I've been to see a small maker of teaching kits that sells to schools from a catalogue. Its customers already teach coding on the micro:bit V2 and now want something that moves. They need a small two-legged walking robot that pupils build and then program, 400 a year.

What they asked for:
- It walks forwards and backwards and turns on a school desk, covering 1 m in under a minute. It stands on a 10° slope, facing any way.
- It notices things ahead of it, from 5 cm to 1 m.
- It looks like a character: a face, arms that pupils pose by hand, and some coloured lights to program.
- The micro:bit (51.6 x 42 x 1.6 mm, contacts along one long edge) goes in and out by hand. Its display and buttons stay in reach, and the programming lead, with a plug of up to 10.6 x 8.5 mm, fits while it is in place.
- Two robots share a shallow storage tray, so each gets 180 x 250 x 70 mm. Mass is 250 g at most.
- It runs at 5 V and walks for 45 minutes on a charge. It recharges overnight from the micro-USB leads that the schools have. No pupil may reach a battery without a tool. One switch stops everything.
- It survives a hand pressing 20 N on its head, 30 N when the micro:bit is pushed home, 10 N on a button, and a pupil holding a leg or foot still while it tries to move.
- Pupils build it indoors with hand tools and no soldering.

The maker has a small mill, printers, a vacuum former, a laser cutter, a bench drill and assembly tables. It can send out for moulding, turned parts, sheet metal, springs, circuit boards and the usual stock hardware.

## Design

**Standing on one foot**

A two-legged walker has to bring its weight over one sole before it lifts the other. Two motions a leg do that: an ankle that rolls the body sideways and a hip that swivels about a vertical axis. Knees would give a finer step, but they add two servos. Six small servos stalled at 0.65 A draw 3.9 A; four draw 2.6 A, which a 3 A connector can carry. I take four.

The hips are 44 mm apart, and each ankle axis crosses its hip axis 9.1 mm above the floor. I estimate the mass centre at 70 mm, so 61 mm above the ankles. A lean of 15° leaves it 22 cos 15° − 61 sin 15° = 5.5 mm inside the standing ankle. The sole reaches 14.4 mm inward, so that is enough, and the other foot rises 44 sin 15° = 11 mm. Swinging the hips ±20° then carries the body 2 × 44 × sin 20° = 30 mm a cycle.

At the 250 g limit, an ankle holds at most 0.25 × 9.81 × 0.022 = 0.054 N m. A 9 g servo stalls at 0.16 N m, and I rate it at 0.05 N m, about a third of that. The limit case is slightly over this, but only while the weight changes sides. If a sole twists on the desk with a friction of 1 at a mean radius of about 20 mm, the hip needs 0.05 N m, so the same servo serves there.

The soles are 50 x 42 mm. A 10° slope shifts the weight 70 tan 10° = 12.3 mm; I expect 18.6 mm to the toes and 23.4 mm to the heels. With both feet turned 30° the same way, 44 cos 30° − 2 × 14.4 = 9.3 mm stays between them.

**A hip that a flat leg can carry**

The obvious hip has its servo in the body, shaft down. The leg then needs a horizontal face for the hip horn and a vertical one for the ankle horn, so it becomes a bracket or two joined pieces. I turn the servo over: its case rides on the leg, shaft up, and its horn is bolted to the body. The leg is now one flat plate. The servo's front ear sits in a slot in its head, and the ankle horn lies on its front.

The base plate lies between horn and servo, with the horn's hub down through it, and 0.8 mm is left above the gear cap. The cap sweeps under the horn's bolts, so these are countersunk from below. A hand on the head puts 10 N on each hip, 20.4 mm ahead of the shaft. A single-arm horn would rock, so I use a 20 mm disc with four M2 bolts. Pivoting on its rear edge, each front bolt takes 10 × 30.4 / (2 × 15.3) = 10 N. The 204 N mm also bends the acetal output shaft: over 8 mm³ at the spline's root, that is 25 MPa.

The ankle servo lies on the sole in a U-shaped bracket, whose inner corner passes 0.5 mm under the hip servo.

**One face, and 70 mm of tray**

The chest is a plate with a window. Behind it is a carrier board with five RGB LEDs, the slide switch and an edge socket, which holds the micro:bit 11 mm forward. A full-size USB plug then passes 2.5 mm before the chest and 0.5 mm before the ultrasonic sensor's cans. These are the eyes, held by a fork on the carrier's upper screws. A post stands close behind each button. Pushing the micro:bit home puts 30 N at 11.8 mm from the board. Two board locks take that moment: 30 × 11.8 / 8.4 / 2 = 21 N a leg, off the contacts' solder.

The arms are flat links with M3 friction joints and lock nuts.

Four AA rechargeables would save the voltage converter, but they weigh about 104 g. One 18650 pack weighs 47 g and holds 9.25 Wh. Under the base it would foul the legs, so it goes behind the chest, where it balances the micro:bit. It lies in a closed case whose lid is the rear plate, two 20 mm spacers behind the chest.

**Feeding four stalled servos**

Servos at 2.6 A, lights at 0.3 A and the sensor at 15 mA make 2.9 A, so the 5 V rail is built for 3 A. That leaves under 0.1 A for the micro:bit while all four servos are stalled. From a cell at 3.2 V and 90% efficiency that is 15 / (0.9 × 3.2) = 5.2 A. The cell's plug therefore has two 3 A contacts a pole, and a 6.3 A fuse follows it. The output plug has one 3 A contact a pole and no reserve; if the rail measures over 3 A, it needs a second, as at the cell. The module above the cell also charges it at 0.5 A, and cuts the 5 V while the lead is in.

**One sheet, two prints, two boards**

At 400 a year, moulds for nine plate shapes make no sense. I cut eight of them from 3 mm MDF, painted beforehand, and countersink the base in a jig. Acrylic is over half as heavy again and would crack where 2 mm screws cut their own thread near an edge. The battery case needs bays, grooves and lugs, so it is printed in flame-retardant ABS. The ninth plate, the rear one, is its lid. MDF is not flame-retardant, so the lid is printed in the same ABS, which costs a longer print and 3 g. Both boards arrive soldered; the sensor's keyed socket and the power module's 5 V wires are soldered on before packing.

**Building it and opening it**

Before packing, the maker glues the brackets into the soles and the chest into the base, with epoxy on tabs sanded bare, and shuts the battery case. Pupils start by centring the servos. Each foot joins its leg, and the legs go up into the hip horns. Arms, carrier and sensor then go onto the standing chest, and the plugs follow. The servo plugs have their supply in the middle, so turning one round does no harm. The 180 mm leads have slack for the ankles' roll; the ankle leads cross between the legs. The battery case comes next, and the micro:bit last. Three screws and one plug take the case off again and bare the hips' centre screws.

**Against the brief**

- **Walking:** at a 1 s cycle, 1 m takes 33 s. To be tested, as are reversing and turning. Programs should keep to ±20° at the hips and ±15° at the ankles; I expect a brisk ±30° and ±20° to topple it at times.
- **Slope:** atan(18.6 / 70) = 15° forwards. To be tested, since it rests on my estimate of the mass centre.
- **Obstacles:** met by the sensor's rating of 2 cm to 4 m for things as tall as its eyes, 137 mm up, as long as no raised hand is turned in front of one. Lower things close by can pass under its beam. Does the maker need those noticed too? That would take a second sensor, low on the front.
- **Character:** met, with eyes, posable arms and five lights.
- **micro:bit:** it pulls out by hand, but the lead's fit isn't shown. Thin sheet, carrier and nuts can take 0.2 + 0.16 + 0.25 = 0.61 mm from its 0.5 mm. A 0.5 mm washer under the fork at each screw would restore that; it isn't in the model yet.
- **Tray:** met, with the soles flat and the hips within 20° of straight. With the arms at their worst it is 156 mm tall and 209 mm wide, and it is 63 mm deep from buttons to battery case, or 66 mm to a turned heel.
- **Mass:** counting every screw, lead and the closed case, I expect about 210 g. Met; to be weighed.
- **Supply and running time:** about 1.4 A at 5 V is 7 W, and 9.25 × 0.9 / 7 = 1.2 h. Met on paper. The converter's output and heat at 3 A must be measured on the first board.
- **Charging:** 2.5 / 0.5 = 5 h and a tail. Met.
- **Battery access:** met. The maker packs the case already shut, and it then opens only with a screwdriver.
- **Stopping:** met. The switch cuts the 5 V rail and so all movement, but the servos have no brakes, and the micro:bit stays awake while its programming lead is in.
- **Hand on the head:** the plates hold, with 4 MPa in the base against about 23 MPa for thin MDF. The load falls only 1 mm behind the toes, and the servos' own plain bearings carry it alone. To be tested.
- **Micro:bit and buttons:** to be tested. Even without the bracing behind it, a 10 N press bends the chest's tabs at only 10 × 40.7 / 72 = 5.7 MPa, and the strips beside the window, at the spacer holes, at 5.55 × 44 / 18 = 13.6 MPa if they share it evenly. Each button sits to one side, so the nearer strip can see up to 0.85 × 5.55 × 44 / 9 = 23 MPa, about all that thin MDF bears; if it cracks, the strips must be wider. But that bracing pulls hard on the battery case's bottom screw, with up to 10 × 40.7 / 4.5 = 90 N. If the insert gives, the case's stay must be longer. The socket's solder must also stand 30 N. One push tips a free-standing robot back and the other forwards, so a second hand must hold it.
- **Held leg or foot:** to be tested. The leg's head has walls only 1.4 mm wide beside the servo's ear, and one small screw holds the servo there. How they share the hip's 0.16 N m must be worked out before release, and the head widened if they can't bear it. How long a stalled servo stands its own heat must be measured too.
- **Hand tools, no soldering:** met, though three joints need glue. Uncured epoxy can sensitise a pupil's skin, so the maker glues all three before packing; pupils fit out the chest standing on its base, and the kit packs less flat.

The model that follows has no second sensor. Whether it needs one stays open until the maker answers.

design.py (build123d, millimetres) builds the pieces and their assembly, and ends with product, the parts list, where each made piece names the folder of its shop programs. Its other words: bodies: what moves as one, the first standing still; joins: how the copies of a body hold; joints: a tree, each at 0 in the pose drawn; holds_by: the pair that keeps a setting, or hand, or load; stops: copies that meet at the end of a range; cables: drawn only; order: each copy with the way it comes from, and how far; show: about six seconds of the product at work; yearly: how many are made in a year; spec: the ratings, loads, sizes and flows of such a product; drives: what moves each axis; balances: it walks, flies, swims or balances. Part 1 of 2:

FILE: design.py
"""A four-servo biped of laser-cut plates, run by a micro:bit."""
import math

from build123d import *


# ---------------------------------------------------------------- plates
SHEET = 3                                   # MDF, painted red before it is cut
SLOT_PLAY = 0.25
M3, M3_HOLE, M2, M2_HOLE, M1_6, M1_6_HOLE = 3, 3.2, 2, 2.2, 1.6, 1.8
PILOT = 1.5                                 # for the 2 mm tapping screws in the servos' ears

CHEST_W, CHEST_H, CHEST_R = 80, 95, 10
TAB_W, TAB_X = 24, 18
EYE_X, EYE_Z, EYE_HOLE = 13, 82.5, 16.4     # passes the 16 mm transducers
WINDOW_W, WINDOW_H, WINDOW_Z, WINDOW_R = 61.6, 62, 37.7, 0.8
MOUNT_W, MOUNT_H, LUG_R = 58, 55, 3.2       # the carrier's four screws
SHOULDER_X, SHOULDER_Z = 37, 34.4
SPACER_X, SPACER_Z = 35.5, 21.2
SPACER_L, SPACER_AF = 20, 5.5               # leaves a finger's room at the carrier's plugs

BASE_FRONT = -2.5
BASE_L, BASE_R = 45, 5
LEAD_SLOT_W, LEAD_SLOT_L, LEAD_SLOT_X, LEAD_SLOT_Y = 6, 11, 9, 34   # passes the servo plugs
REAR_W, REAR_H, REAR_R, REAR_Z = 93, 34, 2, 6
END_SLOT_X, END_SLOT_W, END_SLOT_H = 43.2, 3, 11    # take the battery case's tongues
STRUT_W, TENON_L, TENON_LEAD = 10, 2.5, 0.6   # the rear plate's tenon in the base

HIP_X = 22
LEG_Y = 2                                   # front face, behind the chest's
LEG_L, LEG_W = 30.8, 10.7                   # ear seat to ankle axis
HEAD_W, HEAD_UP, HEAD_DOWN, HEAD_R = 15.2, 5.4, 2.8, 0.8
EAR_SLOT_W, EAR_SLOT_H, HOOK_GAP = 12.4, 2.7, 5.2
SCREW_SLOT_L = 7
BRACKET_W, BRACKET_TAB, BRACKET_GAP = 37, 32, 23
FOOT_W, FOOT_L, FOOT_R, FOOT_INNER, FOOT_FRONT = 50, 42, 6, 14.4, 0.5

ARM_L, ARM_W, ARM_END = 39, 6.3, 9.2
# Hand, about the wrist screw, x along the middle finger: knuckle, its radius, tip, its radius
FINGERS = [((9, -9.6), 1.5, (18.6, -12.5), 1.6), ((11, -4.8), 2.1, (23.7, -6.4), 2.2),
           ((12, 0.8), 2.2, (26.5, 0.2), 2.2), ((11, 6.2), 1.9, (24.8, 6.8), 1.9)]
WRIST_CORNER, HEEL, HEEL_R = (-4.9, 8.1), (-6.2, -8.5), 4
WEBS = [(11, -9), (13, -3), (13.8, 3), (13.8, 6.3)]     # the palm's edge between the fingers
THUMB_ROOT, THUMB_BALL, THUMB_TIP, THUMB_BACK, THUMB_TIP_R = (6.8, 8.4), (9.8, 12.2), (9.5, 17.4), (2.7, 11.7), 0.8

# ---------------------------------------------------------------- SG90 servo, z along its shaft from the case's bottom
SERVO_L, SERVO_W, SERVO_H, SHAFT_IN = 22.6, 12.2, 22.7, 5.7
SERVO_MID = SERVO_L / 2 - SHAFT_IN
EAR_Z, EAR_T, EAR_SPAN, EAR_PITCH, EAR_HOLE = 16, 2.5, 32.4, 27.8, 2.1
CAP_Z, LOBE_X, LOBE_D = 27, 5.9, 5.6
COVER_H, TOP_SEAM = 4.5, 14.5               # seams of the three case parts; the lead leaves at the lower one
GEAR_D, GEAR_T, GEAR_Z = 9.4, 3, 22.5       # output gear
SPLINE_D, SPLINE_ROOT, SPLINE_TEETH, SPLINE_TOP = 4.8, 4.4, 20, 30
HORN_SEAT = 30.8                            # the face of the horn's arm that lies on the wood
HUB_D, HUB_HOLE, HORN_T, HORN_WEB = 6.9, 7.1, 1.4, 0.3
HORN_L, HORN_ROOT_W, HORN_TIP_W = 14.3, 5.5, 4.2
HORN_PITCH = 2
TIE_X = 12.5                                # the screw through the ankle horn's arm
DISC_D, DISC_PCD, DISC_BOLTS, TIE_SCREW_L = 20, 15, 4, 8   # round hip horn, bolted to the base
SERVO_SCREW_D, SERVO_SCREW_L, CENTRE_SCREW_L = 2, 8, 5

# ---------------------------------------------------------------- carrier board, seen from the front, about the window's middle
PCB = 1.6
NUT_H, LOCK_NUT_H, NUT_AF = 2.4, 4, 5.5     # ISO 10511 M3
CARRIER_W, CARRIER_H, CARRIER_R = 65, 63, 2
PIN_PITCH, PIN, PIN_HOLE, PIN_TAIL, PIN_L = 2.54, 0.64, 1, 3, 6   # 2.54 mm headers
HEADER_X, ANKLE_PORT_Y, HIP_PORT_Y, SENSOR_PORT_Y = 29.6, -6.4, 3.7, 15.4
PLUG_L, PLUG_START = 14, 1
PIN_RISE = 6.6                              # on two strips, so that the plugs pass behind the shoulder screws
RGB_PITCH, RGB_Y, RGB_COUNT, RGB_W, RGB_H = 9.8, 26.6, 5, 5, 1.6
SWITCH_AT, SWITCH_SIZE, SWITCH_THROW, KNOB = (-17.2, -28.4), (8.6, 3.7, 3.6), 2, 1.6
INLET_AT = (16.5, 5)                        # 5 V socket
XH_PITCH, XH_END, XH_W, XH_H = 2.5, 4.9, 5.8, 7   # JST XH sockets, 3 A a contact
XH_WALL, XH_FLOOR, XH_PLUG_H, XH_KNEE = 0.5, 2, 7.8, 2.2
GRIP = 0.02                                 # how far sprung contacts and splines are drawn into their mates
SOCKET_W, SOCKET_H, SOCKET_LIP, SOCKET_Y = 55.8, 10, 1.8, -17
CONTACTS, CONTACT_PITCH, TAIL_L = 40, 1.27, 2.8   # micro:bit edge connector
ANCHOR_T, ANCHOR_PITCH, ANCHOR_H, ANCHOR_KEY = 0.4, 8.4, 9, 1.6   # a board lock at each end, two legs soldered through the carrier
REST_X, REST_Y, REST_D, REST_HOLE = 22.7, 5.5, 4.5, 2.5           # a post behind each button

# ---------------------------------------------------------------- micro:bit V2, about the middle of its contact edge
BIT_W, BIT_H, BIT_R, BIT_IN = 51.6, 42, 3, 6.3
BIT_RISE = 11                               # above the carrier: a USB micro-B plug of the full 10.6 x 8.5 passes in front of chest and eyes
SOCKET_T = BIT_RISE + PCB + SOCKET_LIP
RING_X, RING_Y, RING_D, RING_HOLE = (-21.6, -11.5, 0, 11.5, 21.6), 7.1, 5.2, 4
MATRIX_Y, MATRIX_PITCH = 20.2, 4
BUTTON_X, BUTTON_Y, BUTTON_W, BUTTON_H = 20.2, 21.3, 6.2, 3.2
TOUCH_Y, TOUCH_DOT_X, MIC_AT, TOOLING_X = 34.2, 1.9, (8.2, 32.1), 24.5
USB_LEGS = [(3.6, 40.4), (2.4, 37.9)]       # the USB shell's legs come through to the front

# ---------------------------------------------------------------- HC-SR04 range sensor
SENSOR_W, SENSOR_H, CAN_D, CAN_BORE, CAN_H, CAN_DEPTH = 45, 20, 16, 12.8, 12, 3.5
SENSOR_PINS_Y, SENSOR_HOLES = -8.5, (40, 16.5)
FORK_BAR, FORK_IN, FORK_OUT, FORK_TOP, FORK_R = 10, 16, 25.5, 93.5, 2   # the sensor's mount, on the carrier's upper screws

# ---------------------------------------------------------------- battery, behind the rear plate; heights from the base's top
CELL_D, CELL_L, CELL_BAY, CELL_BAY_L = 18.8, 69, 19.2, 70   # 18650 pack with its protection board
PAD_L, PAD_W, PAD_T, PAD_SQUEEZED = 60, 10, 3, 2.2
CASE_H, CASE_WALL, CASE_BACK, CASE_R, CASE_BEVEL = 33.5, 1.3, 1.5, 2, 5
CASE_SCREW_X, CASE_SCREW_Z, CASE_PILOT, LUG_W, LUG_T = 39, (10, 30.5), 1.7, 5.5, 6
TONGUE_PLAY, TONGUE_ROOT = 0.4, 1.5
STAY_W, STAY_L, STAY_Y, INSERT_D, INSERT_L = 9, 10.5, 32, 4, 4   # the case's stay on the base, with an M3 insert
VENTS, VENT_PITCH, VENT_W, VENT_L = 9, 4, 1.5, 12
CELL_LEAD_X, CELL_LEAD_SLOT = -31.5, (6, 15)
MODULE_L, MODULE_W, MODULE_R, MODULE_X, MODULE_Z = 54, 20.6, 1, 6.5, 30 # charger and step-up board, above the cell
GROOVE, GROOVE_PLAY = 1, 0.2
CELL_PORT_X, CELL_WAYS, OUTPUT_X, OUTPUT_PITCH = -13.5, 5, 24, 3
CHARGE_X, CHARGE_OUT, CHARGE_HOLE = -6.5, 1.25, (8.6, 3.6)  # USB micro-B socket in the case's back
WIRE, WIRE_RISE = 1.2, 4.8
CSK_D, CSK_M2, CSK_SUNK = 6.72, 4.48, 0.3                   # ISO 10642 M3 and M2; sunk where the case lies over them

LEFT, RIGHT = -1, 1                         # as seen from the front
SIDES = (LEFT, RIGHT)
ANKLE_DOWN = {LEFT: 53, RIGHT: 55}          # outer edges down
ARM_UP = {LEFT: 35.5, RIGHT: 34}
HAND_UP = {LEFT: 48, RIGHT: 57}

SOLE = SERVO_W / 2 + SHEET
ANKLE_Z = max((FOOT_W - FOOT_INNER) * math.sin(math.radians(a)) + SOLE * math.cos(math.radians(a)) for a in ANKLE_DOWN.values())
EAR_SEAT_Z = ANKLE_Z + LEG_L
BASE_Z = EAR_SEAT_Z + HORN_SEAT - EAR_Z     # the base's top
HIP_Y = LEG_Y + SHEET + SERVO_L - SHAFT_IN  # the hip servo's case bears on the leg plate's back
ANKLE_BACK_Y = LEG_Y + HORN_SEAT
BRACKET_BACK_Y = ANKLE_BACK_Y - EAR_Z - EAR_T
CARRIER_BACK_Y = SHEET + PCB
REAR_BACK_Y = SHEET + SPACER_L + SHEET
STRUT_Y = REAR_BACK_Y - SHEET / 2
FORK_Y = CARRIER_BACK_Y + NUT_H             # front face, on the carrier's nuts
SENSOR_Y = FORK_Y + SHEET                   # the cans stand 2 proud, behind the USB plug's way
CASE_W, CASE_D = CELL_BAY_L + 2 * CASE_WALL, PAD_SQUEEZED + CELL_D + CASE_BACK
CELL_Z = REAR_Z + CASE_WALL + CELL_BAY / 2
ON_Z = (Align.CENTER, Align.CENTER, Align.MIN)
UNDER_Z = (Align.CENTER, Align.CENTER, Align.MAX)


def row(count, pitch):
    """Even places about the middle."""
    return [(k - (count - 1) / 2) * pitch for k in range(count)]


MOUNTS = [(x, WINDOW_Z + z) for x in row(2, MOUNT_W) for z in row(2, MOUNT_H)]
DISC_HOLES = [Vector(DISC_PCD / 2, 0).rotate(Axis.Z, (k + 0.5) * 360 / DISC_BOLTS) for k in range(DISC_BOLTS)]
LOWER_MOUNTS, UPPER_MOUNTS = MOUNTS[0::2], MOUNTS[1::2]
HIP_TIES = [(s * HIP_X + hole.X, HIP_Y + hole.Y) for s in SIDES for hole in DISC_HOLES]
SENSOR_BOLTS = [(x, EYE_Z + z) for x in row(2, SENSOR_HOLES[0]) for z in row(2, SENSOR_HOLES[1])]
CASE_SCREWS = [(s * CASE_SCREW_X, z) for s in SIDES for z in CASE_SCREW_Z]
ANCHOR_LEGS = [(x, SOCKET_Y + y) for x in row(2, SOCKET_W + ANCHOR_T) for y in row(2, ANCHOR_PITCH)]
EARS = [SERVO_MID + x for x in row(2, EAR_PITCH)]


# ================================================================ laser-cut plates
def make_chest_plate():
    with BuildPart() as part:
        with BuildSketch() as plan:
            Rectangle(CHEST_W, CHEST_H, align=(Align.CENTER, Align.MIN))
            fillet(plan.vertices().group_by(Axis.Y)[-1], CHEST_R)
            with GridLocations(2 * TAB_X, 0, 2, 1):
                Rectangle(TAB_W, SHEET, align=(Align.CENTER, Align.MAX))
        extrude(amount=SHEET)
        with BuildSketch() as window:
            with Locations((0, WINDOW_Z)):
                Rectangle(WINDOW_W, WINDOW_H)
                with GridLocations(WINDOW_W, WINDOW_H, 2, 2):
                    RectangleRounded(WINDOW_W - MOUNT_W + 2 * LUG_R, WINDOW_H - MOUNT_H + 2 * LUG_R, LUG_R, mode=Mode.SUBTRACT)
            fillet([v for v in window.vertices() if abs(v.X) > WINDOW_W / 2 - 0.01 or abs(v.Y - WINDOW_Z) > WINDOW_H / 2 - 0.01], WINDOW_R)
        extrude(amount=SHEET, mode=Mode.SUBTRACT)
        with Locations(*[(s * EYE_X, EYE_Z) for s in SIDES]):
            Hole(EYE_HOLE / 2)
        with Locations(*MOUNTS, *[(s * SHOULDER_X, SHOULDER_Z) for s in SIDES], *[(s * SPACER_X, SPACER_Z) for s in SIDES]):
            Hole(M3_HOLE / 2)
    return part.part


def make_base_plate():
    with BuildPart() as part:
        with BuildSketch() as plan:
            with Locations((0, BASE_FRONT)):
                Rectangle(CHEST_W, BASE_L, align=(Align.CENTER, Align.MIN))
            fillet(plan.vertices().group_by(Axis.Y)[-1], BASE_R)
            with Locations(*[(s * TAB_X, SHEET / 2) for s in SIDES]):
                Rectangle(TAB_W + SLOT_PLAY, SHEET + SLOT_PLAY, mode=Mode.SUBTRACT)
            with Locations((0, STRUT_Y)):
                Rectangle(STRUT_W + SLOT_PLAY, SHEET + SLOT_PLAY, mode=Mode.SUBTRACT)
            with Locations(*[(s * LEAD_SLOT_X, LEAD_SLOT_Y) for s in SIDES]):
                SlotOverall(LEAD_SLOT_L, LEAD_SLOT_W, rotation=90, mode=Mode.SUBTRACT)
        extrude(amount=SHEET)
        with Locations(*[(s * HIP_X, HIP_Y) for s in SIDES]):
            Hole(HUB_HOLE / 2)
        with Locations(*[Location((x, y, 0), (180, 0, 0)) for x, y in HIP_TIES]):   # flush over the servos' gear caps
            CounterSinkHole(M2_HOLE / 2, CSK_M2 / 2, counter_sink_angle=90)
        with Locations(Location((0, STAY_Y, 0), (180, 0, 0))):             # screwed up into the battery case
            CounterSinkHole(M3_HOLE / 2, CSK_D / 2, counter_sink_angle=90)
    return part.part


def make_rear_plate():
    """About the middle of the base's top. It is the battery case's lid, so it is printed in the same ABS, not cut."""
    with BuildPart() as part:
        with BuildSketch() as plan:
            with Locations((0, REAR_Z)):
                RectangleRounded(REAR_W, REAR_H, REAR_R, align=(Align.CENTER, Align.MIN))
            with Locations(*[(s * END_SLOT_X, SPACER_Z) for s in SIDES]):
                Rectangle(END_SLOT_W, END_SLOT_H, mode=Mode.SUBTRACT)
            with Locations((0, -TENON_L)):                                 # tenon
                Rectangle(STRUT_W, REAR_Z + TENON_L, align=(Align.CENTER, Align.MIN))
            chamfer(plan.vertices().group_by(Axis.Y)[0], TENON_LEAD)
        extrude(amount=SHEET)
        with Locations(*CASE_SCREWS):
            Hole(M2_HOLE / 2)
        with Locations(*[(s * SPACER_X, SPACER_Z, SHEET) for s in SIDES]):   # clear of the case's rim
            CounterSinkHole(M3_HOLE / 2, CSK_D / 2 + CSK_SUNK, counter_sink_angle=90)
    return part.part


def make_sensor_mount():
    """A fork behind the face, in the chest's coordinates: the sensor's board lies flat on its prongs"""
    with BuildPart() as part:
        with BuildSketch():
            with Locations((0, UPPER_MOUNTS[0][1])):
                SlotCenterToCenter(MOUNT_W, FORK_BAR)
                with GridLocations(FORK_IN + FORK_OUT, 0, 2, 1):
                    RectangleRounded(FORK_OUT - FORK_IN, FORK_TOP - UPPER_MOUNTS[0][1], FORK_R, align=(Align.CENTER, Align.MIN))
            with Locations(*[(s * EYE_X, EYE_Z) for s in SIDES]):
                Circle(EYE_HOLE / 2, mode=Mode.SUBTRACT)
        extrude(amount=SHEET)
        with Locations(*UPPER_MOUNTS):
            Hole(M3_HOLE / 2)
        with Locations(*SENSOR_BOLTS):
            Hole(M1_6_HOLE / 2)
    return part.part


def make_leg_plate():
    """About the ankle axis. The hip servo's ear sits in the head, its screw bites into the slot below, and its case bears on the back."""
    with BuildPart() as part:
        with BuildSketch():
            Circle(LEG_W / 2)
            Rectangle(LEG_W, LEG_L, align=(Align.CENTER, Align.MIN))
            with Locations((0, LEG_L - HEAD_DOWN)):
                RectangleRounded(HEAD_W, HEAD_UP + HEAD_DOWN, HEAD_R, align=(Align.CENTER, Align.MIN))
            with Locations((0, LEG_L)):
                Rectangle(EAR_SLOT_W, EAR_SLOT_H, align=(Align.CENTER, Align.MIN), mode=Mode.SUBTRACT)
                Rectangle(HOOK_GAP, HEAD_UP, align=(Align.CENTER, Align.MIN), mode=Mode.SUBTRACT)
                Rectangle(PILOT, SCREW_SLOT_L, align=(Align.CENTER, Align.MAX), mode=Mode.SUBTRACT)
        extrude(amount=SHEET)
        Hole(HUB_HOLE / 2)
        with Locations((0, TIE_X)):
            Hole(PILOT / 2)
    return part.part


def make_ankle_bracket():
    """A U: two posts for the servo's ears, on a bar that lies sunk in the sole."""
    with BuildPart() as part:
        with BuildSketch():
            Rectangle(BRACKET_W, SERVO_W)
            Rectangle(BRACKET_GAP, SERVO_W, mode=Mode.SUBTRACT)
            with Locations((0, -SERVO_W / 2)):
                Rectangle(BRACKET_TAB, SHEET, align=(Align.CENTER, Align.MAX))
        extrude(amount=SHEET)
        with GridLocations(EAR_PITCH, 0, 2, 1):
            Hole(PILOT / 2)
    return part.part


def make_foot():
    """x outward from the ankle axis. The left foot is the right one turned over."""
    with BuildPart() as part:
        with BuildSketch():
            with Locations((-FOOT_INNER, FOOT_FRONT)):
                RectangleRounded(FOOT_W, FOOT_L, FOOT_R, align=(Align.MIN, Align.MIN))
            with Locations((SERVO_MID, BRACKET_BACK_Y - SHEET / 2)):
                Rectangle(BRACKET_TAB + SLOT_PLAY, SHEET + SLOT_PLAY, mode=Mode.SUBTRACT)
        extrude(amount=SHEET)
    return part.part


def make_arm():
    with BuildPart() as part:
        with BuildSketch():
            Rectangle(ARM_L, ARM_W, align=(Align.MIN, Align.CENTER))
            with Locations((0, 0), (ARM_L, 0)):
                Circle(ARM_END / 2)
        extrude(amount=SHEET)
        with Locations((0, 0), (ARM_L, 0)):
            Hole(M3_HOLE / 2)
    return part.part


def finger_corners(knuckle, knuckle_r, tip, tip_r):
    """Round a finger: its root on the heel's side, three points of its round tip, its root on the thumb's side."""
    root, end = Vector(knuckle), Vector(tip)
    along = (end - root).normalized()
    across = along.rotate(Axis.Z, 90)
    return root - across * knuckle_r, end - across * tip_r, end + along * tip_r, end + across * tip_r, root + across * knuckle_r


def make_hand():
    fingers = [finger_corners(*finger) for finger in FINGERS]
    with BuildPart() as part:
        with BuildSketch() as plan:
            with BuildLine():
                Polyline(WRIST_CORNER, HEEL, fingers[0][0], *WEBS, fingers[-1][-1], THUMB_ROOT)
                ThreePointArc(THUMB_ROOT, THUMB_BALL, THUMB_TIP)
                ThreePointArc(THUMB_TIP, THUMB_BACK, WRIST_CORNER)
            make_face()
            fillet(plan.vertices().sort_by_distance((*HEEL, 0))[0], HEEL_R)
            fillet(plan.vertices().sort_by_distance((*THUMB_TIP, 0))[0], THUMB_TIP_R)
            for first, *tip, last in fingers:
                with BuildLine():
                    Polyline(tip[-1], last, first, tip[0])
                    ThreePointArc(*tip)
                make_face()
        extrude(amount=SHEET, dir=(0, 0, 1))
        Hole(M3_HOLE / 2)
    return part.part


# ================================================================ carrier board
def port_pins(count, y, pitch=PIN_PITCH):
    """The holes of one header on each side, from the top."""
    return [(s * HEADER_X, y - k) for s in SIDES for k in row(count, pitch)]


def make_carrier_board():
    with BuildPart() as part:
        with BuildSketch():
            RectangleRounded(CARRIER_W, CARRIER_H, CARRIER_R)
        extrude(amount=PCB)
        with GridLocations(MOUNT_W, MOUNT_H, 2, 2):
            Hole(M3_HOLE / 2)
        with Locations(*port_pins(3, ANKLE_PORT_Y), *port_pins(3, HIP_PORT_Y), *port_pins(4, SENSOR_PORT_Y, XH_PITCH), *ANCHOR_LEGS):
            Hole(PIN_HOLE / 2)
        with Locations(SWITCH_AT), GridLocations(PIN_PITCH, 0, 3, 1):
            Hole(PIN_HOLE / 2)
        with Locations(INLET_AT), GridLocations(XH_PITCH, 0, 2, 1):
            Hole(PIN_HOLE / 2)
        with Locations(*[(s * REST_X, REST_Y) for s in SIDES]):
            Hole(REST_HOLE / 2)
    return part.part


def make_edge_socket():
    """Lies on the board; the micro:bit's contact edge (51.6 x 1.6) goes in from +y."""
    with BuildPart() as part:
        Box(SOCKET_W, SOCKET_H, SOCKET_T, align=ON_Z)
        fillet(part.edges().filter_by(Axis.Y).group_by(Axis.Z)[-1], 1)
        with Locations((0, SOCKET_H / 2, BIT_RISE)):
            Box(BIT_W, BIT_IN, PCB - GRIP, align=(Align.CENTER, Align.MAX, Align.MIN), mode=Mode.SUBTRACT)
        chamfer(part.faces().sort_by(Axis.Y)[-1].inner_wires()[0].edges(), 0.4)
        with Locations((0, 0, ANCHOR_H)), GridLocations(SOCKET_W - ANCHOR_KEY, 0, 2, 1):   # the board locks' keys
            Box(ANCHOR_KEY, ANCHOR_PITCH - 2, ANCHOR_T, align=UNDER_Z, mode=Mode.SUBTRACT)
    return part.part


def make_socket_anchor():
    """A board lock on the socket's end face, at x = 0: it takes the plugging force off the contacts' tails"""
    leg = 0.8
    with BuildPart() as part:
        with BuildSketch(Plane.YZ):
            with Locations((0, ANCHOR_H)):
                Rectangle(ANCHOR_PITCH + leg, ANCHOR_H + PIN_TAIL, align=(Align.CENTER, Align.MAX))
            with Locations((0, 1)):
                Rectangle(ANCHOR_PITCH - leg, 1 + PIN_TAIL, align=(Align.CENTER, Align.MAX), mode=Mode.SUBTRACT)
        extrude(amount=ANCHOR_T)
        with Locations((0, 0, ANCHOR_H)):
            Box(ANCHOR_KEY, ANCHOR_PITCH - 2, ANCHOR_T, align=(Align.MAX, Align.CENTER, Align.MAX))
    return part.part


def make_board_rest():
    """A post that the micro:bit's back lies on; its split barb snaps through the carrier"""
    post, shank, barb, tip = REST_D / 2, REST_HOLE / 2 - 0.05, REST_HOLE / 2 + 0.3, -PCB - 2
    with BuildPart() as part:
        with BuildSketch(Plane.XZ):
            Polygon((0, tip), (0.8, tip), (barb, -PCB - 0.3), (barb, -PCB), (shank, -PCB), (shank, 0), (post, 0), (post, BIT_RISE - 0.5), (post - 0.5, BIT_RISE), (0, BIT_RISE), align=None)
        revolve(axis=Axis.Z)
        with Locations((0, 0, tip)):
            Box(0.8, REST_D, 7, align=ON_Z, mode=Mode.SUBTRACT)
    return part.part


def make_socket_contact():
    """The tail of one contact, from the socket's closed side down to its pad."""
    t, out, top = 0.3, 0.9, SOCKET_T - 1
    with BuildPart() as part:
        with BuildSketch(Plane.YZ):
            Polygon((0, top), (-out, top), (-out, t), (-TAIL_L, t), (-TAIL_L, 0), (t - out, 0), (t - out, top - t), (0, top - t), align=None)
        extrude(amount=0.22, both=True)
    return part.part


def make_rgb_led():
    """A 5050 package with its four legs, its round window and its marked corner."""
    with BuildPart() as part:
        Box(RGB_W, RGB_W, RGB_H, align=ON_Z)
        with GridLocations(RGB_W, 3.2, 2, 2):
            Box(1.2, 1, 0.5, align=ON_Z)
        with Locations((0, 0, RGB_H)):
            Hole(2, 0.2)
        with Locations((-RGB_W / 2, RGB_W / 2, RGB_H)):
            Box(1.1, 1.1, 0.3, rotation=(0, 0, 45), align=UNDER_Z, mode=Mode.SUBTRACT)
    return part.part


def make_switch_frame():
    length, width, height = SWITCH_SIZE
    with BuildPart() as part:
        Box(length, width, height, align=ON_Z)
        with Locations((0, 0, 1.5)):
            Box(KNOB + SWITCH_THROW + 2, KNOB + 1.1, 1.5, align=ON_Z, mode=Mode.SUBTRACT)
            Box(KNOB + SWITCH_THROW, KNOB + 0.1, height, align=ON_Z, mode=Mode.SUBTRACT)
        with GridLocations(PIN_PITCH, 0, 3, 1):
            Box(0.7, 0.4, PIN_TAIL, align=UNDER_Z)
    return part.part


def make_switch_slider():
    with BuildPart() as part:
        with Locations((0, 0, 1.55)):
            Box(KNOB + 1.8, KNOB + 1, 1.4, align=ON_Z)
            Box(KNOB, KNOB, 4.5, align=ON_Z)
    return part.part


def make_servo_header():
    with BuildPart() as part:
        with BuildSketch() as plan:
            with GridLocations(0, PIN_PITCH, 1, 3):
                Rectangle(PIN_PITCH, PIN_PITCH)
            chamfer(plan.vertices(), 0.4)
            with GridLocations(0, PIN_PITCH, 1, 3):
                Rectangle(PIN - GRIP, PIN - GRIP, mode=Mode.SUBTRACT)
        extrude(amount=2 * PIN_PITCH)
    return part.part


def make_angled_pin():
    with BuildPart() as part:
        with Locations((0, 0, -PIN_TAIL)):
            Box(PIN, PIN, PIN_TAIL + PIN_RISE + PIN / 2, align=ON_Z)
        with Locations((0, 0, PIN_RISE)):
            Box(PLUG_START + PIN_L, PIN, PIN, align=(Align.MIN, Align.CENTER, Align.CENTER))
    return part.part


def make_servo_plug():
    """The servo's own plug, for 0.64 square pins at 2.54, mouth at z = 0. Its middle way is the supply, so turned round it does no harm."""
    with BuildPart() as part:
        with BuildSketch() as plan:
            Rectangle(PIN_PITCH, 3 * PIN_PITCH + 0.3)
            chamfer(plan.vertices().group_by(Axis.X)[-1], 0.5)
        extrude(amount=PLUG_L)
        with GridLocations(0, PIN_PITCH, 1, 3):
            Box(PIN - GRIP, PIN - GRIP, PIN_L + 1, align=ON_Z, mode=Mode.SUBTRACT)
    return part.part


def xh_socket(ways, angled=False):
    """JST XH, shrouded and keyed, mouth up. An angled one lies on its -y side."""
    span = (ways - 1) * XH_PITCH
    with BuildPart() as part:
        Box(span + XH_END, XH_W, XH_H, align=ON_Z)
        with Locations((0, 0, XH_FLOOR)):
            Box(span + XH_END - 2 * XH_WALL, XH_W - 2 * XH_WALL, XH_H, align=ON_Z, mode=Mode.SUBTRACT)
        with Locations((0, XH_W / 2, XH_FLOOR)):                           # keyway
            Box(span + 0.5, 2 * XH_WALL, XH_H, align=ON_Z, mode=Mode.SUBTRACT)
        with GridLocations(XH_PITCH, 0, ways, 1):
            Box(PIN, PIN, XH_KNEE + PIN / 2 if angled else PIN_TAIL, align=UNDER_Z)
            if angled:
                with Locations((0, 0, -XH_KNEE)):
                    Box(PIN, XH_W / 2 + PIN_TAIL, PIN, align=(Align.CENTER, Align.MAX, Align.CENTER))
    return part.part


def xh_plug(ways):
    span = (ways - 1) * XH_PITCH
    with BuildPart() as part:
        Box(span + XH_END - 2 * XH_WALL + GRIP, XH_W - 2 * XH_WALL, XH_PLUG_H, align=ON_Z)
        with Locations((0, XH_W / 2 - XH_WALL)):                           # key
            Box(span + 0.3, 2 * XH_WALL, XH_PLUG_H, align=ON_Z)
    return part.part


def make_sensor_header():
    return xh_socket(4)


def make_sensor_plug():
    return xh_plug(4)


def make_battery_socket():
    return xh_socket(2)


def make_battery_plug():
    return xh_plug(2)


def make_cell_socket():
    return xh_socket(CELL_WAYS, angled=True)


def make_cell_plug():
    return xh_plug(CELL_WAYS)


# ================================================================ micro:bit
def make_coding_board():
    """Rear face at z = 0."""
    with BuildPart() as part:
        with BuildSketch() as plan:
            Rectangle(BIT_W, BIT_H, align=(Align.CENTER, Align.MIN))
            fillet(plan.vertices().group_by(Axis.Y)[-1], BIT_R)
        extrude(amount=PCB)
        with Locations(*[(x, RING_Y) for x in RING_X]):
            Hole(RING_D / 2)
        with Locations(MIC_AT, *[(s * TOOLING_X, BUTTON_Y) for s in SIDES]):
            Hole(0.35)
        with Locations((-18, BIT_H - 4)):                                  # battery socket
            Box(8, 7, 5.5, align=UNDER_Z)
        with Locations((-9.5, BIT_H - 4)):                                 # reset button
            Box(4.5, 4.5, 2.5, align=UNDER_Z)
        with Locations((0, 22)):                                           # speaker
            Box(11, 11, 3, rotation=(0, 0, 45), align=UNDER_Z)
        with Locations((15, 27), (-15, 24)):                               # radio and USB processors
            Box(7, 7, 0.9, align=UNDER_Z)
    return part.part


def make_usb_shell():
    """Micro-USB B, mouth toward +y."""
    with BuildPart() as part:
        Box(7.5, 5.5, 2.5, align=(Align.CENTER, Align.MAX, Align.MAX))
        with Locations((0, 0, -0.3)):
            Box(6.9, 4, 1.85, align=(Align.CENTER, Align.MAX, Align.MAX), mode=Mode.SUBTRACT)
    return part.part


def make_matrix_led():
    with BuildPart() as part:
        Box(0.9, 2, 0.6, align=ON_Z)
    return part.part


def make_ring_contact():
    with BuildPart() as part:
        Cylinder(RING_D / 2, PCB, align=ON_Z)
        Hole(RING_HOLE / 2)
    return part.part


def make_touch_electrode():
    with BuildPart() as part:
        with BuildSketch():
            SlotOverall(9, 5.3)
            SlotOverall(7, 3.3, mode=Mode.SUBTRACT)
        extrude(amount=0.1)
    return part.part


def make_touch_dot():
    with BuildPart() as part:
        Cylinder(0.55, 0.1, align=ON_Z)
    return part.part


def make_usb_leg():
    """The soldered tip of one of the shell's legs."""
    with BuildPart() as part:
        Cone(0.55, 0.3, 0.3, align=ON_Z)
    return part.part


def make_button_frame():
    with BuildPart() as part:
        with BuildSketch():
            RectangleRounded(BUTTON_W, BUTTON_W, 0.5)
        extrude(amount=BUTTON_H)
        with GridLocations(4.5, BUTTON_W, 2, 2):                           # solder legs
            Box(1.1, 1.6, 0.8, align=ON_Z)
        with Locations((0, 0, BUTTON_H)):
            Hole(1.8, 1)
            with GridLocations(4.2, 4.2, 2, 2):
                Hole(0.6, 0.3)
    return part.part


def make_button_plunger():
    with BuildPart() as part:
        Cylinder(1.8, 2.3, align=ON_Z)
        chamfer(part.edges().sort_by(Axis.Z)[-1], 0.2)
    return part.part


def make_button_stake():
    with BuildPart() as part:
        Cylinder(0.6, 0.6, align=ON_Z)
    return part.part


# ================================================================ range sensor
def make_sensor_board():
    """Front face at z = 0."""
    with BuildPart() as part:
        Box(SENSOR_W, SENSOR_H, PCB, align=UNDER_Z)
        with GridLocations(*SENSOR_HOLES, 2, 2):
            Hole(M1_6_HOLE / 2)
        with Locations((0, SENSOR_PINS_Y)), GridLocations(XH_PITCH, 0, 4, 1):   # takes a keyed socket in place of bare pins
            Hole(PIN_HOLE / 2)
        with BuildSketch():                                                # crystal
            with Locations((0, 7.4)):
                SlotOverall(10, 4)
        extrude(amount=3.5)
        with Locations((0, 1.5, -PCB)), GridLocations(14, 0, 3, 1):        # driver, controller and amplifier
            Box(4, 9, 1.5, align=UNDER_Z)
    return part.part


def make_transducer_can():
    with BuildPart() as part:
        Cylinder(CAN_D / 2, CAN_H, align=ON_Z)
        fillet(part.edges().sort_by(Axis.Z)[-1], 0.5)
        with Locations((0, 0, CAN_H)):
            Hole(CAN_BORE / 2, CAN_DEPTH)
    return part.part


def make_transducer_screen():
    """A black liner under a wire mesh."""
    floor, mesh, pitch = 0.3, 0.1, 1.3
    with BuildPart() as part:
        Cylinder(CAN_BORE / 2, CAN_DEPTH - 0.5, align=ON_Z)
        with Locations((0, 0, floor)):
            Cylinder(CAN_BORE / 2 - 0.3, CAN_DEPTH - 0.5 - floor - mesh, align=ON_Z, mode=Mode.SUBTRACT)
        with BuildSketch(Plane.XY.offset(CAN_DEPTH - 0.5)):
            with Locations(*[(x, y) for x in row(9, pitch) for y in row(9, pitch) if math.hypot(x, y) < CAN_BORE / 2]):
                Rectangle(pitch - mesh, pitch - mesh)
            Circle(CAN_BORE / 2 - 0.4, mode=Mode.INTERSECT)
        extrude(amount=-2 * mesh, mode=Mode.SUBTRACT)
    return part.part


def make_transducer_cone():
    with BuildPart() as part:
        with BuildSketch(Plane.XZ):
            Polygon((0, 0), (5, 0), (5, 0.5), (1, 0.5), (3.5, 1.7), (3.4, 1.9), (0, 0.7), align=None)
        revolve(axis=Axis.Z)
    return part.part


# ================================================================ servo
def spline(under=0):
    """The 20-tooth SG90 spline."""
    with BuildSketch() as plan:
        Polygon(*[Vector(((SPLINE_ROOT if k % 2 else SPLINE_D) - under) / 2, 0).rotate(Axis.Z, k * 180 / SPLINE_TEETH) for k in range(2 * SPLINE_TEETH)], align=None)
    return plan.sketch


def make_servo_case():
    with BuildPart() as part:
        with BuildSketch():
            with Locations((SERVO_MID, 0)):
                RectangleRounded(SERVO_L, SERVO_W, 0.5)
        extrude(amount=SERVO_H)
        with BuildSketch(Plane.XY.offset(EAR_Z)):
            with Locations((SERVO_MID, 0)):
                RectangleRounded(EAR_SPAN, SERVO_W, 0.5)
                with GridLocations(EAR_PITCH, 0, 2, 1):
                    Circle(EAR_HOLE / 2, mode=Mode.SUBTRACT)
                with GridLocations(EAR_SPAN, 0, 2, 1):
                    Rectangle(EAR_SPAN - EAR_PITCH, 1.1, mode=Mode.SUBTRACT)
        extrude(amount=EAR_T)
        with BuildSketch(Plane.XY.offset(SERVO_H)):                        # gear cap
            Circle(SHAFT_IN - 0.05)
            with Locations((LOBE_X / 2, 0)):
                SlotCenterToCenter(LOBE_X, LOBE_D)
        extrude(amount=CAP_Z - SERVO_H)
        with BuildSketch(Plane.XY.offset(COVER_H), Plane.XY.offset(TOP_SEAM)):   # seams
            with Locations((SERVO_MID, 0)):
                Rectangle(SERVO_L, SERVO_W)
                RectangleRounded(SERVO_L - 0.3, SERVO_W - 0.3, 0.5, mode=Mode.SUBTRACT)
        extrude(amount=0.2, mode=Mode.SUBTRACT)
        with Locations((LOBE_X + 0.6, 0, CAP_Z)):                          # the gear pin's dimple
            Hole(0.9, 0.3)
        with Locations((SERVO_MID, 0)), GridLocations(SERVO_L - 3.4, SERVO_W - 3.4, 2, 2):   # the four case screws' wells
            Cylinder(1.1, 0.8, align=ON_Z, mode=Mode.SUBTRACT)
        with Locations((0, 0, GEAR_Z - 0.05)):
            Cylinder(GEAR_D / 2 + 0.2, GEAR_T + 0.1, align=ON_Z, mode=Mode.SUBTRACT)
            Cylinder(SPLINE_D / 2 + 0.04, CAP_Z, align=ON_Z, mode=Mode.SUBTRACT)
    return part.part


def make_servo_output():
    with BuildPart() as part:
        with Locations((0, 0, GEAR_Z)):
            Cylinder(GEAR_D / 2, GEAR_T, align=ON_Z)
            Cylinder(SPLINE_D / 2, CAP_Z - GEAR_Z, align=ON_Z)
        extrude(Pos(0, 0, CAP_Z) * spline(), amount=SPLINE_TOP - CAP_Z)
        with Locations((0, 0, SPLINE_TOP)):
            Hole(SERVO_SCREW_D / 2, CENTRE_SCREW_L + 0.5)
    return part.part


def horn(plan):
    """The plan lies on z = 0, the hub goes down through the plate."""
    with BuildPart() as part:
        extrude(plan, amount=HORN_T)
        Cylinder(HUB_D / 2, SHEET, align=UNDER_Z)
        extrude(Pos(0, 0, -SHEET) * spline(2 * GRIP), amount=SHEET - HORN_SEAT + SPLINE_TOP, mode=Mode.SUBTRACT)
        with Locations((0, 0, HORN_T)):
            CounterBoreHole(EAR_HOLE / 2, 2.35, HORN_T - HORN_WEB)
    return part.part


def make_ankle_horn():
    with BuildSketch() as plan:
        Circle(HUB_D / 2)
        Polygon((0, -HORN_ROOT_W / 2), (HORN_L, -HORN_TIP_W / 2), (HORN_L, HORN_TIP_W / 2), (0, HORN_ROOT_W / 2), align=None)
        with Locations((HORN_L, 0)):
            Circle(HORN_TIP_W / 2)
        with Locations((TIE_X, 0)):
            Circle(EAR_HOLE / 2, mode=Mode.SUBTRACT)                       # drilled out for its screw
            with Locations(*[(k * HORN_PITCH, 0) for k in (-4, -3, -2, -1, 1)]):
                Circle(0.45, mode=Mode.SUBTRACT)
    return horn(plan.sketch)


def make_hip_horn():
    """A disc, so that the body hangs as stiffly fore and aft as sideways"""
    with BuildSketch() as plan:
        Circle(DISC_D / 2)
        with Locations(*DISC_HOLES):
            Circle(M2_HOLE / 2, mode=Mode.SUBTRACT)                        # drilled out for the bolts
    return horn(plan.sketch)


# ================================================================ battery
def make_cell():
    """One sleeve covers the cell, its protection board and its thermistor."""
    with BuildPart() as part:
        Cylinder(CELL_D / 2, CELL_L)
        chamfer(part.edges().filter_by(GeomType.CIRCLE), 0.4)
    return part.part


def make_cell_pad():
    """Drawn as it is squeezed."""
    with BuildPart() as part:
        Box(PAD_L, PAD_W, PAD_SQUEEZED, align=ON_Z)
    return part.part


def bracket(height, width, reach, thickness):
    """On the case's right end, at the rim; it is braced at 45 degrees toward the back."""
    root = CELL_BAY_L / 2 + CASE_WALL
    with BuildSketch(Plane.XZ.offset(-height - width / 2)) as profile:
        Polygon((root, CASE_D), (root, CASE_D - thickness - reach + root), (reach, CASE_D - thickness), (reach, CASE_D), align=None)
    return profile.sketch


def make_cell_holder():
    """The battery case, back at z = 0, y up from the base. The rear plate shuts it, and its stay braces the chest"""
    floor, roof = REAR_Z + CASE_WALL, REAR_Z + CASE_H - CASE_WALL
    shelf, board_top = floor + CELL_BAY + CASE_WALL, MODULE_Z + PCB
    tongue_w, tongue_h = END_SLOT_W - TONGUE_PLAY, END_SLOT_H - TONGUE_PLAY
    on_floor = (Align.CENTER, Align.MIN, Align.MIN)
    with BuildPart() as part:
        with BuildSketch():
            with Locations((0, REAR_Z)):
                RectangleRounded(CASE_W, CASE_H, CASE_R, align=(Align.CENTER, Align.MIN))
        extrude(amount=CASE_D)
        with BuildSketch(Plane.YZ):                                        # the lower back edge follows the cell
            Polygon((REAR_Z, 0), (REAR_Z + CASE_BEVEL, 0), (REAR_Z, CASE_BEVEL), align=None)
        extrude(amount=CASE_W / 2, both=True, mode=Mode.SUBTRACT)
        with BuildSketch(Plane.YZ) as bays:                                # the cell's bay, and the board's above it
            with Locations((floor, CASE_BACK)):
                Rectangle(CELL_BAY, CASE_D, align=Align.MIN)
            chamfer(bays.vertices().sort_by_distance((0, 0, 0))[0], CASE_BEVEL - 0.5)
            with Locations((shelf, CASE_BACK)):
                Rectangle(roof - shelf, CASE_D, align=Align.MIN)
        extrude(amount=CELL_BAY_L / 2, both=True, mode=Mode.SUBTRACT)
        with Locations(*[(MODULE_X + s * (MODULE_L + GROOVE) / 2, shelf, CASE_BACK) for s in SIDES]):   # the board slides into two grooves
            Box(3 * GROOVE, board_top + GROOVE + GROOVE_PLAY - shelf, CASE_D - CASE_BACK, align=on_floor)
        with Locations((MODULE_X, MODULE_Z, CASE_BACK)):
            Box(MODULE_L + 2 * GROOVE_PLAY, PCB + GROOVE_PLAY, CASE_D, align=on_floor, mode=Mode.SUBTRACT)
        with Locations((CELL_LEAD_X, shelf, CASE_D)):                      # the cell's lead
            Box(CELL_LEAD_SLOT[0], CASE_WALL, CELL_LEAD_SLOT[1], align=(Align.CENTER, Align.MAX, Align.MAX), mode=Mode.SUBTRACT)
        with Locations((CASE_W / 2, board_top + WIRE_RISE, CASE_D)):       # grips the 5 V wires
            Box(2 * CASE_WALL, WIRE, MODULE_W / 2 + 2 * WIRE, align=UNDER_Z, mode=Mode.SUBTRACT)
        with Locations((MODULE_X + CHARGE_X, board_top + 1.25)):           # the charge socket
            Box(*CHARGE_HOLE, CASE_BACK, align=ON_Z, mode=Mode.SUBTRACT)
        with Locations((MODULE_X, roof, CASE_D / 2)), GridLocations(VENT_PITCH, 0, VENTS, 1):   # vents, which also show the charge lamp
            Box(VENT_W, CASE_WALL, VENT_L, align=(Align.CENTER, Align.MIN, Align.CENTER), mode=Mode.SUBTRACT)
        for height, width, reach, thickness in (*[(z, LUG_W, CASE_SCREW_X + LUG_W / 2, LUG_T) for z in CASE_SCREW_Z],
                                                (SPACER_Z, tongue_h, END_SLOT_X + tongue_w / 2, TONGUE_ROOT)):
            mirror(extrude(bracket(height, width, reach, thickness), amount=width, dir=(0, -1, 0)), about=Plane.YZ)
        with Locations(*[(s * END_SLOT_X, SPACER_Z, CASE_D) for s in SIDES]):
            Box(tongue_w, tongue_h, SHEET - 0.3, align=ON_Z)
        chamfer(part.edges().group_by(Axis.Z)[-1], 0.4)
        with Locations(*[(x, z, CASE_D) for x, z in CASE_SCREWS]):
            Hole(CASE_PILOT / 2, LUG_T)
        with BuildSketch(Plane.YZ):                                        # stay
            Polygon((0, CASE_D), (0, CASE_D - STAY_L), (REAR_Z, CASE_D - STAY_L - REAR_Z), (REAR_Z, CASE_D), align=None)
        extrude(amount=STAY_W / 2, both=True)
        with Locations(Location((0, 0, REAR_BACK_Y + CASE_D - STAY_Y), (90, 0, 0))):
            Hole(INSERT_D / 2, INSERT_L + 1.7)
    return part.part


def make_power_module():
    """The charger and step-up board; its USB edge is at +y"""
    with BuildPart() as part:
        with BuildSketch():
            RectangleRounded(MODULE_L, MODULE_W, MODULE_R)
        extrude(amount=PCB)
        with Locations((CELL_PORT_X, 0)), GridLocations(0, XH_PITCH, 1, CELL_WAYS):
            Hole(PIN_HOLE / 2)
        with Locations((OUTPUT_X, 0)), GridLocations(0, OUTPUT_PITCH, 1, 2):
            Hole(PIN_HOLE / 2)
    return part.part


# ================================================================ screws and nuts
def cross_screw(d, length, head_d, rim, height, tip, flange=None):
    """A pan head with a cross recess; the shank narrows over tip = (length, end diameter)."""
    dome = head_d / 2
    with BuildPart() as part:
        with BuildSketch(Plane.XZ):
            with BuildLine():
                Polyline((0.55 * dome, height), (0, height), (0, -length), (tip[1] / 2, -length), (d / 2, tip[0] - length), (d / 2, 0), (dome, 0), (dome, rim))
                RadiusArc((dome, rim), (0.55 * dome, height), -0.8 * dome)
            make_face()
        revolve(axis=Axis.Z)
        if flange:
            Cylinder(flange / 2, rim / 2, align=ON_Z)
        for plane in (Plane.XZ, Plane.YZ):
            with BuildSketch(plane):
                Polygon((-0.55 * dome, height), (-0.15 * dome, 0.3 * height), (0.15 * dome, 0.3 * height), (0.55 * dome, height), align=None)
            extrude(amount=0.12 * dome, both=True, mode=Mode.SUBTRACT)
    return part.part


def make_pan_screw():
    return cross_screw(M3, 12, 5.6, 1, 2.4, (0.35, 2.3))


def make_mount_screw():
    return cross_screw(M3, 16, 5.6, 1, 2.4, (0.35, 2.3))


def make_spacer_screw():
    return cross_screw(M3, 10, 5.6, 1, 2.4, (0.35, 2.3))


def make_sensor_screw():
    return cross_screw(M1_6, 8, 3.2, 0.55, 1.3, (0.2, 1.2))


def make_servo_screw():
    return cross_screw(SERVO_SCREW_D, SERVO_SCREW_L, 3.6, 0.8, 1.5, (1.6, 0.3), flange=4.5)


def make_centre_screw():
    return cross_screw(SERVO_SCREW_D, CENTRE_SCREW_L, 3.5, 0.6, 1.4, (0.25, 1.5))


def countersunk(d, length, head_d, key):
    with BuildPart() as part:
        Cylinder(d / 2, length, align=UNDER_Z)
        Cone(d / 2, head_d / 2, (head_d - d) / 2, align=UNDER_Z)
        with BuildSketch():
            RegularPolygon(key / 2, 6, major_radius=False)
        extrude(amount=-0.55 * key, mode=Mode.SUBTRACT)
    return part.part


def make_countersunk_screw():
    return countersunk(M3, 10, CSK_D, 2)


def make_strut_screw():
    return countersunk(M3, 8, CSK_D, 2)


def make_tie_screw():
    return countersunk(M2, TIE_SCREW_L, CSK_M2, 1.3)


def make_insert():
    with BuildPart() as part:
        Cylinder(INSERT_D / 2, INSERT_L, align=UNDER_Z)
        Hole(M3 / 2)
    return part.part


def hexagon(d, across, height, collar=0):
    """A hexagon with chamfered corners, and a lock nut's collar on it."""
    flat, corner, bevel = across / 2, across / math.sqrt(3), across / 16
    with BuildPart() as part:
        with BuildSketch():
            RegularPolygon(flat, 6, major_radius=False, rotation=30)
        extrude(amount=height)
        with BuildSketch(Plane.XZ):
            Polygon((0, 0), (flat - 0.05, 0), (corner + 0.05, bevel), (corner + 0.05, height - bevel), (flat - 0.05, height), (0, height), align=None)
        revolve(axis=Axis.Z, mode=Mode.INTERSECT)
        if collar:
            with Locations((0, 0, height)):
                Cylinder(0.945 * flat, collar, align=ON_Z)
            fillet(part.edges().sort_by(Axis.Z)[-1], 0.15 * flat)
        Hole(d / 2)
    return part.part


def make_lock_nut():
    return hexagon(M3, NUT_AF, NUT_H, LOCK_NUT_H - NUT_H)


def make_mount_nut():
    return hexagon(M3, NUT_AF, NUT_H)


def make_sensor_nut():
    return hexagon(M1_6, 3.2, 1.3)


def make_tie_nut():
    return hexagon(M2, 4, 1.6, 0.6)


def make_spacer():
    return hexagon(M3, SPACER_AF, SPACER_L)


# ================================================================ places
FORWARD = Rot(90, 0, 0)                     # a piece's z toward the viewer
OVER = Rot(0, 180, 0)


def front(x, y, z):
    """A place on the body, z above the base, facing the viewer."""
    return Pos(x, y, BASE_Z + z) * FORWARD


def back(x, y, z):
    return front(x, y, z) * OVER


def outward(side):
    return Rot(0, 0, 0 if side == RIGHT else 180)


def hip_servo(side):
    return Pos(side * HIP_X, HIP_Y, BASE_Z - HORN_SEAT) * Rot(0, 0, -90)


def hip_horn_place(side):
    return Pos(side * HIP_X, HIP_Y, BASE_Z)


def ankle_horn_place(side):
    return Pos(side * HIP_X, LEG_Y, ANKLE_Z) * FORWARD * Rot(0, 0, 90)


def ankle(side):
    """Rolls with the foot."""
    return Pos(side * HIP_X, 0, ANKLE_Z) * Rot(0, side * ANKLE_DOWN[side], 0)


def ankle_servo(side):
    return ankle(side) * Pos(0, ANKLE_BACK_Y, 0) * FORWARD * outward(side)


def either_way(side):
    """A flat piece of the right side, turned over for the left."""
    return Pos() if side == RIGHT else Pos(0, 0, SHEET) * OVER

def wrist(side):
    up = math.radians(ARM_UP[side])
    return side * (SHOULDER_X + ARM_L * math.cos(up)), SHOULDER_Z + ARM_L * math.sin(up)


def arm_pivot(x, y, z, side, up):
    return front(x, y, z) * either_way(side) * Rot(0, 0, up)


CARRIER = front(0, CARRIER_BACK_Y, WINDOW_Z)
CARRIER_FACE = CARRIER * Pos(0, 0, PCB)
SOCKET = CARRIER_FACE * Pos(0, SOCKET_Y)
BIT = SOCKET * Pos(0, SOCKET_H / 2 - BIT_IN, BIT_RISE)
BIT_FACE = BIT * Pos(0, 0, PCB)
SWITCH = CARRIER_FACE * Pos(*SWITCH_AT)
INLET = CARRIER * Pos(*INLET_AT) * OVER
SENSOR = front(0, SENSOR_Y, EYE_Z)
CASE = front(0, REAR_BACK_Y + CASE_D, 0)
CELL = CASE * Pos(0, CELL_Z, CASE_BACK + CELL_D / 2)
MODULE = Pos(MODULE_X, REAR_BACK_Y + (CASE_D - CASE_BACK) / 2, BASE_Z + MODULE_Z)
CELL_PORT = MODULE * Pos(CELL_PORT_X - XH_KNEE, 0, PCB + XH_W / 2) * Rot(0, -90, 0) * Rot(0, 0, -90)
# On the carrier's left, on its right, and on the sensor
SENSOR_PORTS = [*[CARRIER * Pos(s * HEADER_X, SENSOR_PORT_Y) * OVER * Rot(0, 0, 90) for s in SIDES], SENSOR * Pos(0, SENSOR_PINS_Y, -PCB) * OVER]
SERVO_PORTS = [(side, y) for y in (HIP_PORT_Y, ANKLE_PORT_Y) for side in SIDES]


def port(side, y):
    """A header on the carrier's back, its x pointing outward."""
    return CARRIER * Pos(side * HEADER_X, y) * OVER * outward(-side)


def servo_plug_place(side, y):
    return port(side, y) * Pos(PLUG_START, 0, PIN_RISE) * Rot(0, 90, 0)


if __name__ == "__main__":
    leg_plate, ankle_bracket, foot, arm, hand = make_leg_plate(), make_ankle_bracket(), make_foot(), make_arm(), make_hand()
    servo_case, servo_output, servo_plug = make_servo_case(), make_servo_output(), make_servo_plug()
    hip_horn, ankle_horn, tie_screw, tie_nut = make_hip_horn(), make_ankle_horn(), make_tie_screw(), make_tie_nut()
    servo_screw, centre_screw, pan_screw, spacer_screw = make_servo_screw(), make_centre_screw(), make_pan_screw(), make_spacer_screw()
    countersunk_screw, lock_nut, spacer = make_countersunk_screw(), make_lock_nut(), make_spacer()
    socket_contact, servo_header, angled_pin = make_socket_contact(), make_servo_header(), make_angled_pin()
    sensor_header, sensor_plug, rgb_led = make_sensor_header(), make_sensor_plug(), make_rgb_led()
    mount_screw, mount_nut, sensor_screw, sensor_nut = make_mount_screw(), make_mount_nut(), make_sensor_screw(), make_sensor_nut()
    socket_anchor, board_rest, touch_dot, usb_leg = make_socket_anchor(), make_board_rest(), make_touch_dot(), make_usb_leg()
    matrix_led, ring_contact, usb_shell = make_matrix_led(), make_ring_contact(), make_usb_shell()
    button_frame, button_plunger, button_stake = make_button_frame(), make_button_plunger(), make_button_stake()
    transducer_can, transducer_screen, transducer_cone = make_transducer_can(), make_transducer_screen(), make_transducer_cone()
    buttons = [BIT_FACE * Pos(s * BUTTON_X, BUTTON_Y) for s in SIDES]
    eyes = [SENSOR * Pos(s * EYE_X, 0) for s in SIDES]
    horns = [*map(hip_horn_place, SIDES), *map(ankle_horn_place, SIDES)]

    assembly = Compound(children=[
        Pos(0, 0, BASE_Z - SHEET) * make_base_plate(),  # Base plate-1
        front(0, SHEET, 0) * make_chest_plate(),  # Chest plate-1
        back(0, REAR_BACK_Y - SHEET, 0) * make_rear_plate(),  # Rear plate-1
        front(0, SENSOR_Y, 0) * make_sensor_mount(),  # Sensor mount-1
        *[Pos(s * HIP_X, LEG_Y + SHEET, ANKLE_Z) * FORWARD * leg_plate for s in SIDES],  # Leg plate
        *[ankle(s) * Pos(s * SERVO_MID, BRACKET_BACK_Y, 0) * FORWARD * ankle_bracket for s in SIDES],  # Ankle bracket
        *[ankle(s) * Pos(0, 0, -SOLE) * either_way(s) * foot for s in SIDES],  # Foot
        *[arm_pivot(s * SHOULDER_X, 0, SHOULDER_Z, s, ARM_UP[s]) * arm for s in SIDES],  # Arm
        *[arm_pivot(wrist(s)[0], -SHEET, wrist(s)[1], s, HAND_UP[s]) * hand for s in SIDES],  # Hand
        *[place * servo_case for place in (*map(hip_servo, SIDES), *map(ankle_servo, SIDES))],  # Servo case
        *[place * Pos(0, 0, -HORN_SEAT) * servo_output for place in horns],  # Servo output
        *[hip_horn_place(s) * hip_horn for s in SIDES],  # Hip horn
        *[ankle_horn_place(s) * ankle_horn for s in SIDES],  # Ankle horn
        *[place * Pos(0, 0, HORN_WEB) * centre_screw for place in horns],  # Centre screw
        *[Pos(x, y, BASE_Z - SHEET) * OVER * tie_screw for x, y in HIP_TIES],  # Tie screw
        *[Pos(x, y, BASE_Z + HORN_T) * tie_nut for x, y in HIP_TIES],  # Tie nut
        *[hip_servo(s) * Pos(EARS[1], 0, EAR_Z + EAR_T) * servo_screw for s in SIDES],  # Servo screw
        *[ankle_servo(s) * Pos(x, 0, EAR_Z) * OVER * servo_screw for s in SIDES for x in EARS],  # Servo screw
        *[ankle_horn_place(s) * Pos(TIE_X, 0, HORN_T) * servo_screw for s in SIDES],  # Servo screw
        *[front(x, REAR_BACK_Y - SHEET, z) * servo_screw for x, z in CASE_SCREWS],  # Servo screw
        *[front(s * SHOULDER_X, -SHEET, SHOULDER_Z) * pan_screw for s in SIDES],  # Pan screw
        *[front(wrist(s)[0], -2 * SHEET, wrist(s)[1]) * pan_screw for s in SIDES],  # Pan screw
        *[front(x, 0, z) * pan_screw for x, z in LOWER_MOUNTS],  # Pan screw
        *[front(x, 0, z) * mount_screw for x, z in UPPER_MOUNTS],  # Mount screw
        *[back(x, CARRIER_BACK_Y, z) * mount_nut for x, z in UPPER_MOUNTS],  # Mount nut
        *[back(s * SHOULDER_X, SHEET, SHOULDER_Z) * lock_nut for s in SIDES],  # Lock nut
        *[back(wrist(s)[0], 0, wrist(s)[1]) * lock_nut for s in SIDES],  # Lock nut
        *[back(x, CARRIER_BACK_Y, z) * lock_nut for x, z in LOWER_MOUNTS],  # Lock nut
        *[back(x, SENSOR_Y, z) * lock_nut for x, z in UPPER_MOUNTS],  # Lock nut
        *[front(x, FORK_Y, z) * sensor_screw for x, z in SENSOR_BOLTS],  # Sensor screw
        *[back(x, SENSOR_Y + PCB, z) * sensor_nut for x, z in SENSOR_BOLTS],  # Sensor nut
        Pos(0, STAY_Y, BASE_Z) * OVER * make_insert(),  # Insert-1
        Pos(0, STAY_Y, BASE_Z - SHEET) * OVER * make_strut_screw(),  # Strut screw-1
        *[front(s * SPACER_X, 0, SPACER_Z) * spacer_screw for s in SIDES],  # Spacer screw
        *[back(s * SPACER_X, SHEET, SPACER_Z) * spacer for s in SIDES],  # Spacer
        *[back(s * SPACER_X, REAR_BACK_Y - CSK_SUNK, SPACER_Z) * countersunk_screw for s in SIDES],  # Countersunk screw
        MODULE * make_power_module(),  # Power module-1
        MODULE * Pos(CHARGE_X, MODULE_W / 2 + CHARGE_OUT, PCB) * OVER * usb_shell,  # Charge socket-1
        CELL_PORT * make_cell_socket(),  # Cell socket-1
        CELL_PORT * Pos(0, 0, XH_FLOOR) * make_cell_plug(),  # Cell plug-1
        CASE * make_cell_holder(),  # Cell holder-1
        CELL * Rot(0, 90, 0) * make_cell(),  # Cell-1
        CELL * Pos(0, 0, CELL_D / 2) * make_cell_pad(),  # Cell pad-1
        CARRIER * make_carrier_board(),  # Carrier board-1
        SOCKET * make_edge_socket(),  # Edge socket-1
        *[SOCKET * Pos(x, -SOCKET_H / 2) * socket_contact for x in row(CONTACTS, CONTACT_PITCH)],  # Socket contact
        *[SOCKET * outward(s) * Pos(SOCKET_W / 2, 0) * socket_anchor for s in SIDES],  # Socket anchor
        *[CARRIER_FACE * Pos(s * REST_X, REST_Y) * board_rest for s in SIDES],  # Board rest
        *[CARRIER_FACE * Pos(x, RGB_Y) * rgb_led for x in row(RGB_COUNT, RGB_PITCH)],  # RGB LED
        SWITCH * make_switch_frame(),  # Switch frame-1
        SWITCH * Pos(-SWITCH_THROW / 2, 0) * make_switch_slider(),  # Switch slider-1
        *[port(s, y) * servo_header for s, y in SERVO_PORTS],  # Servo header
        *[port(s, y) * Pos(0, k) * angled_pin for s, y in SERVO_PORTS for k in row(3, PIN_PITCH)],  # Angled pin
        *[servo_plug_place(s, y) * servo_plug for s, y in SERVO_PORTS],  # Servo plug
        *[place * sensor_header for place in SENSOR_PORTS],  # Sensor header
        *[place * Pos(0, 0, XH_FLOOR) * sensor_plug for place in SENSOR_PORTS[0::2]],  # Sensor plug
        INLET * make_battery_socket(),  # Battery socket-1
        INLET * Pos(0, 0, XH_FLOOR) * make_battery_plug(),  # Battery plug-1
        BIT * make_coding_board(),  # Coding board-1
        BIT * Pos(0, BIT_H + 0.5) * usb_shell,  # USB shell-1
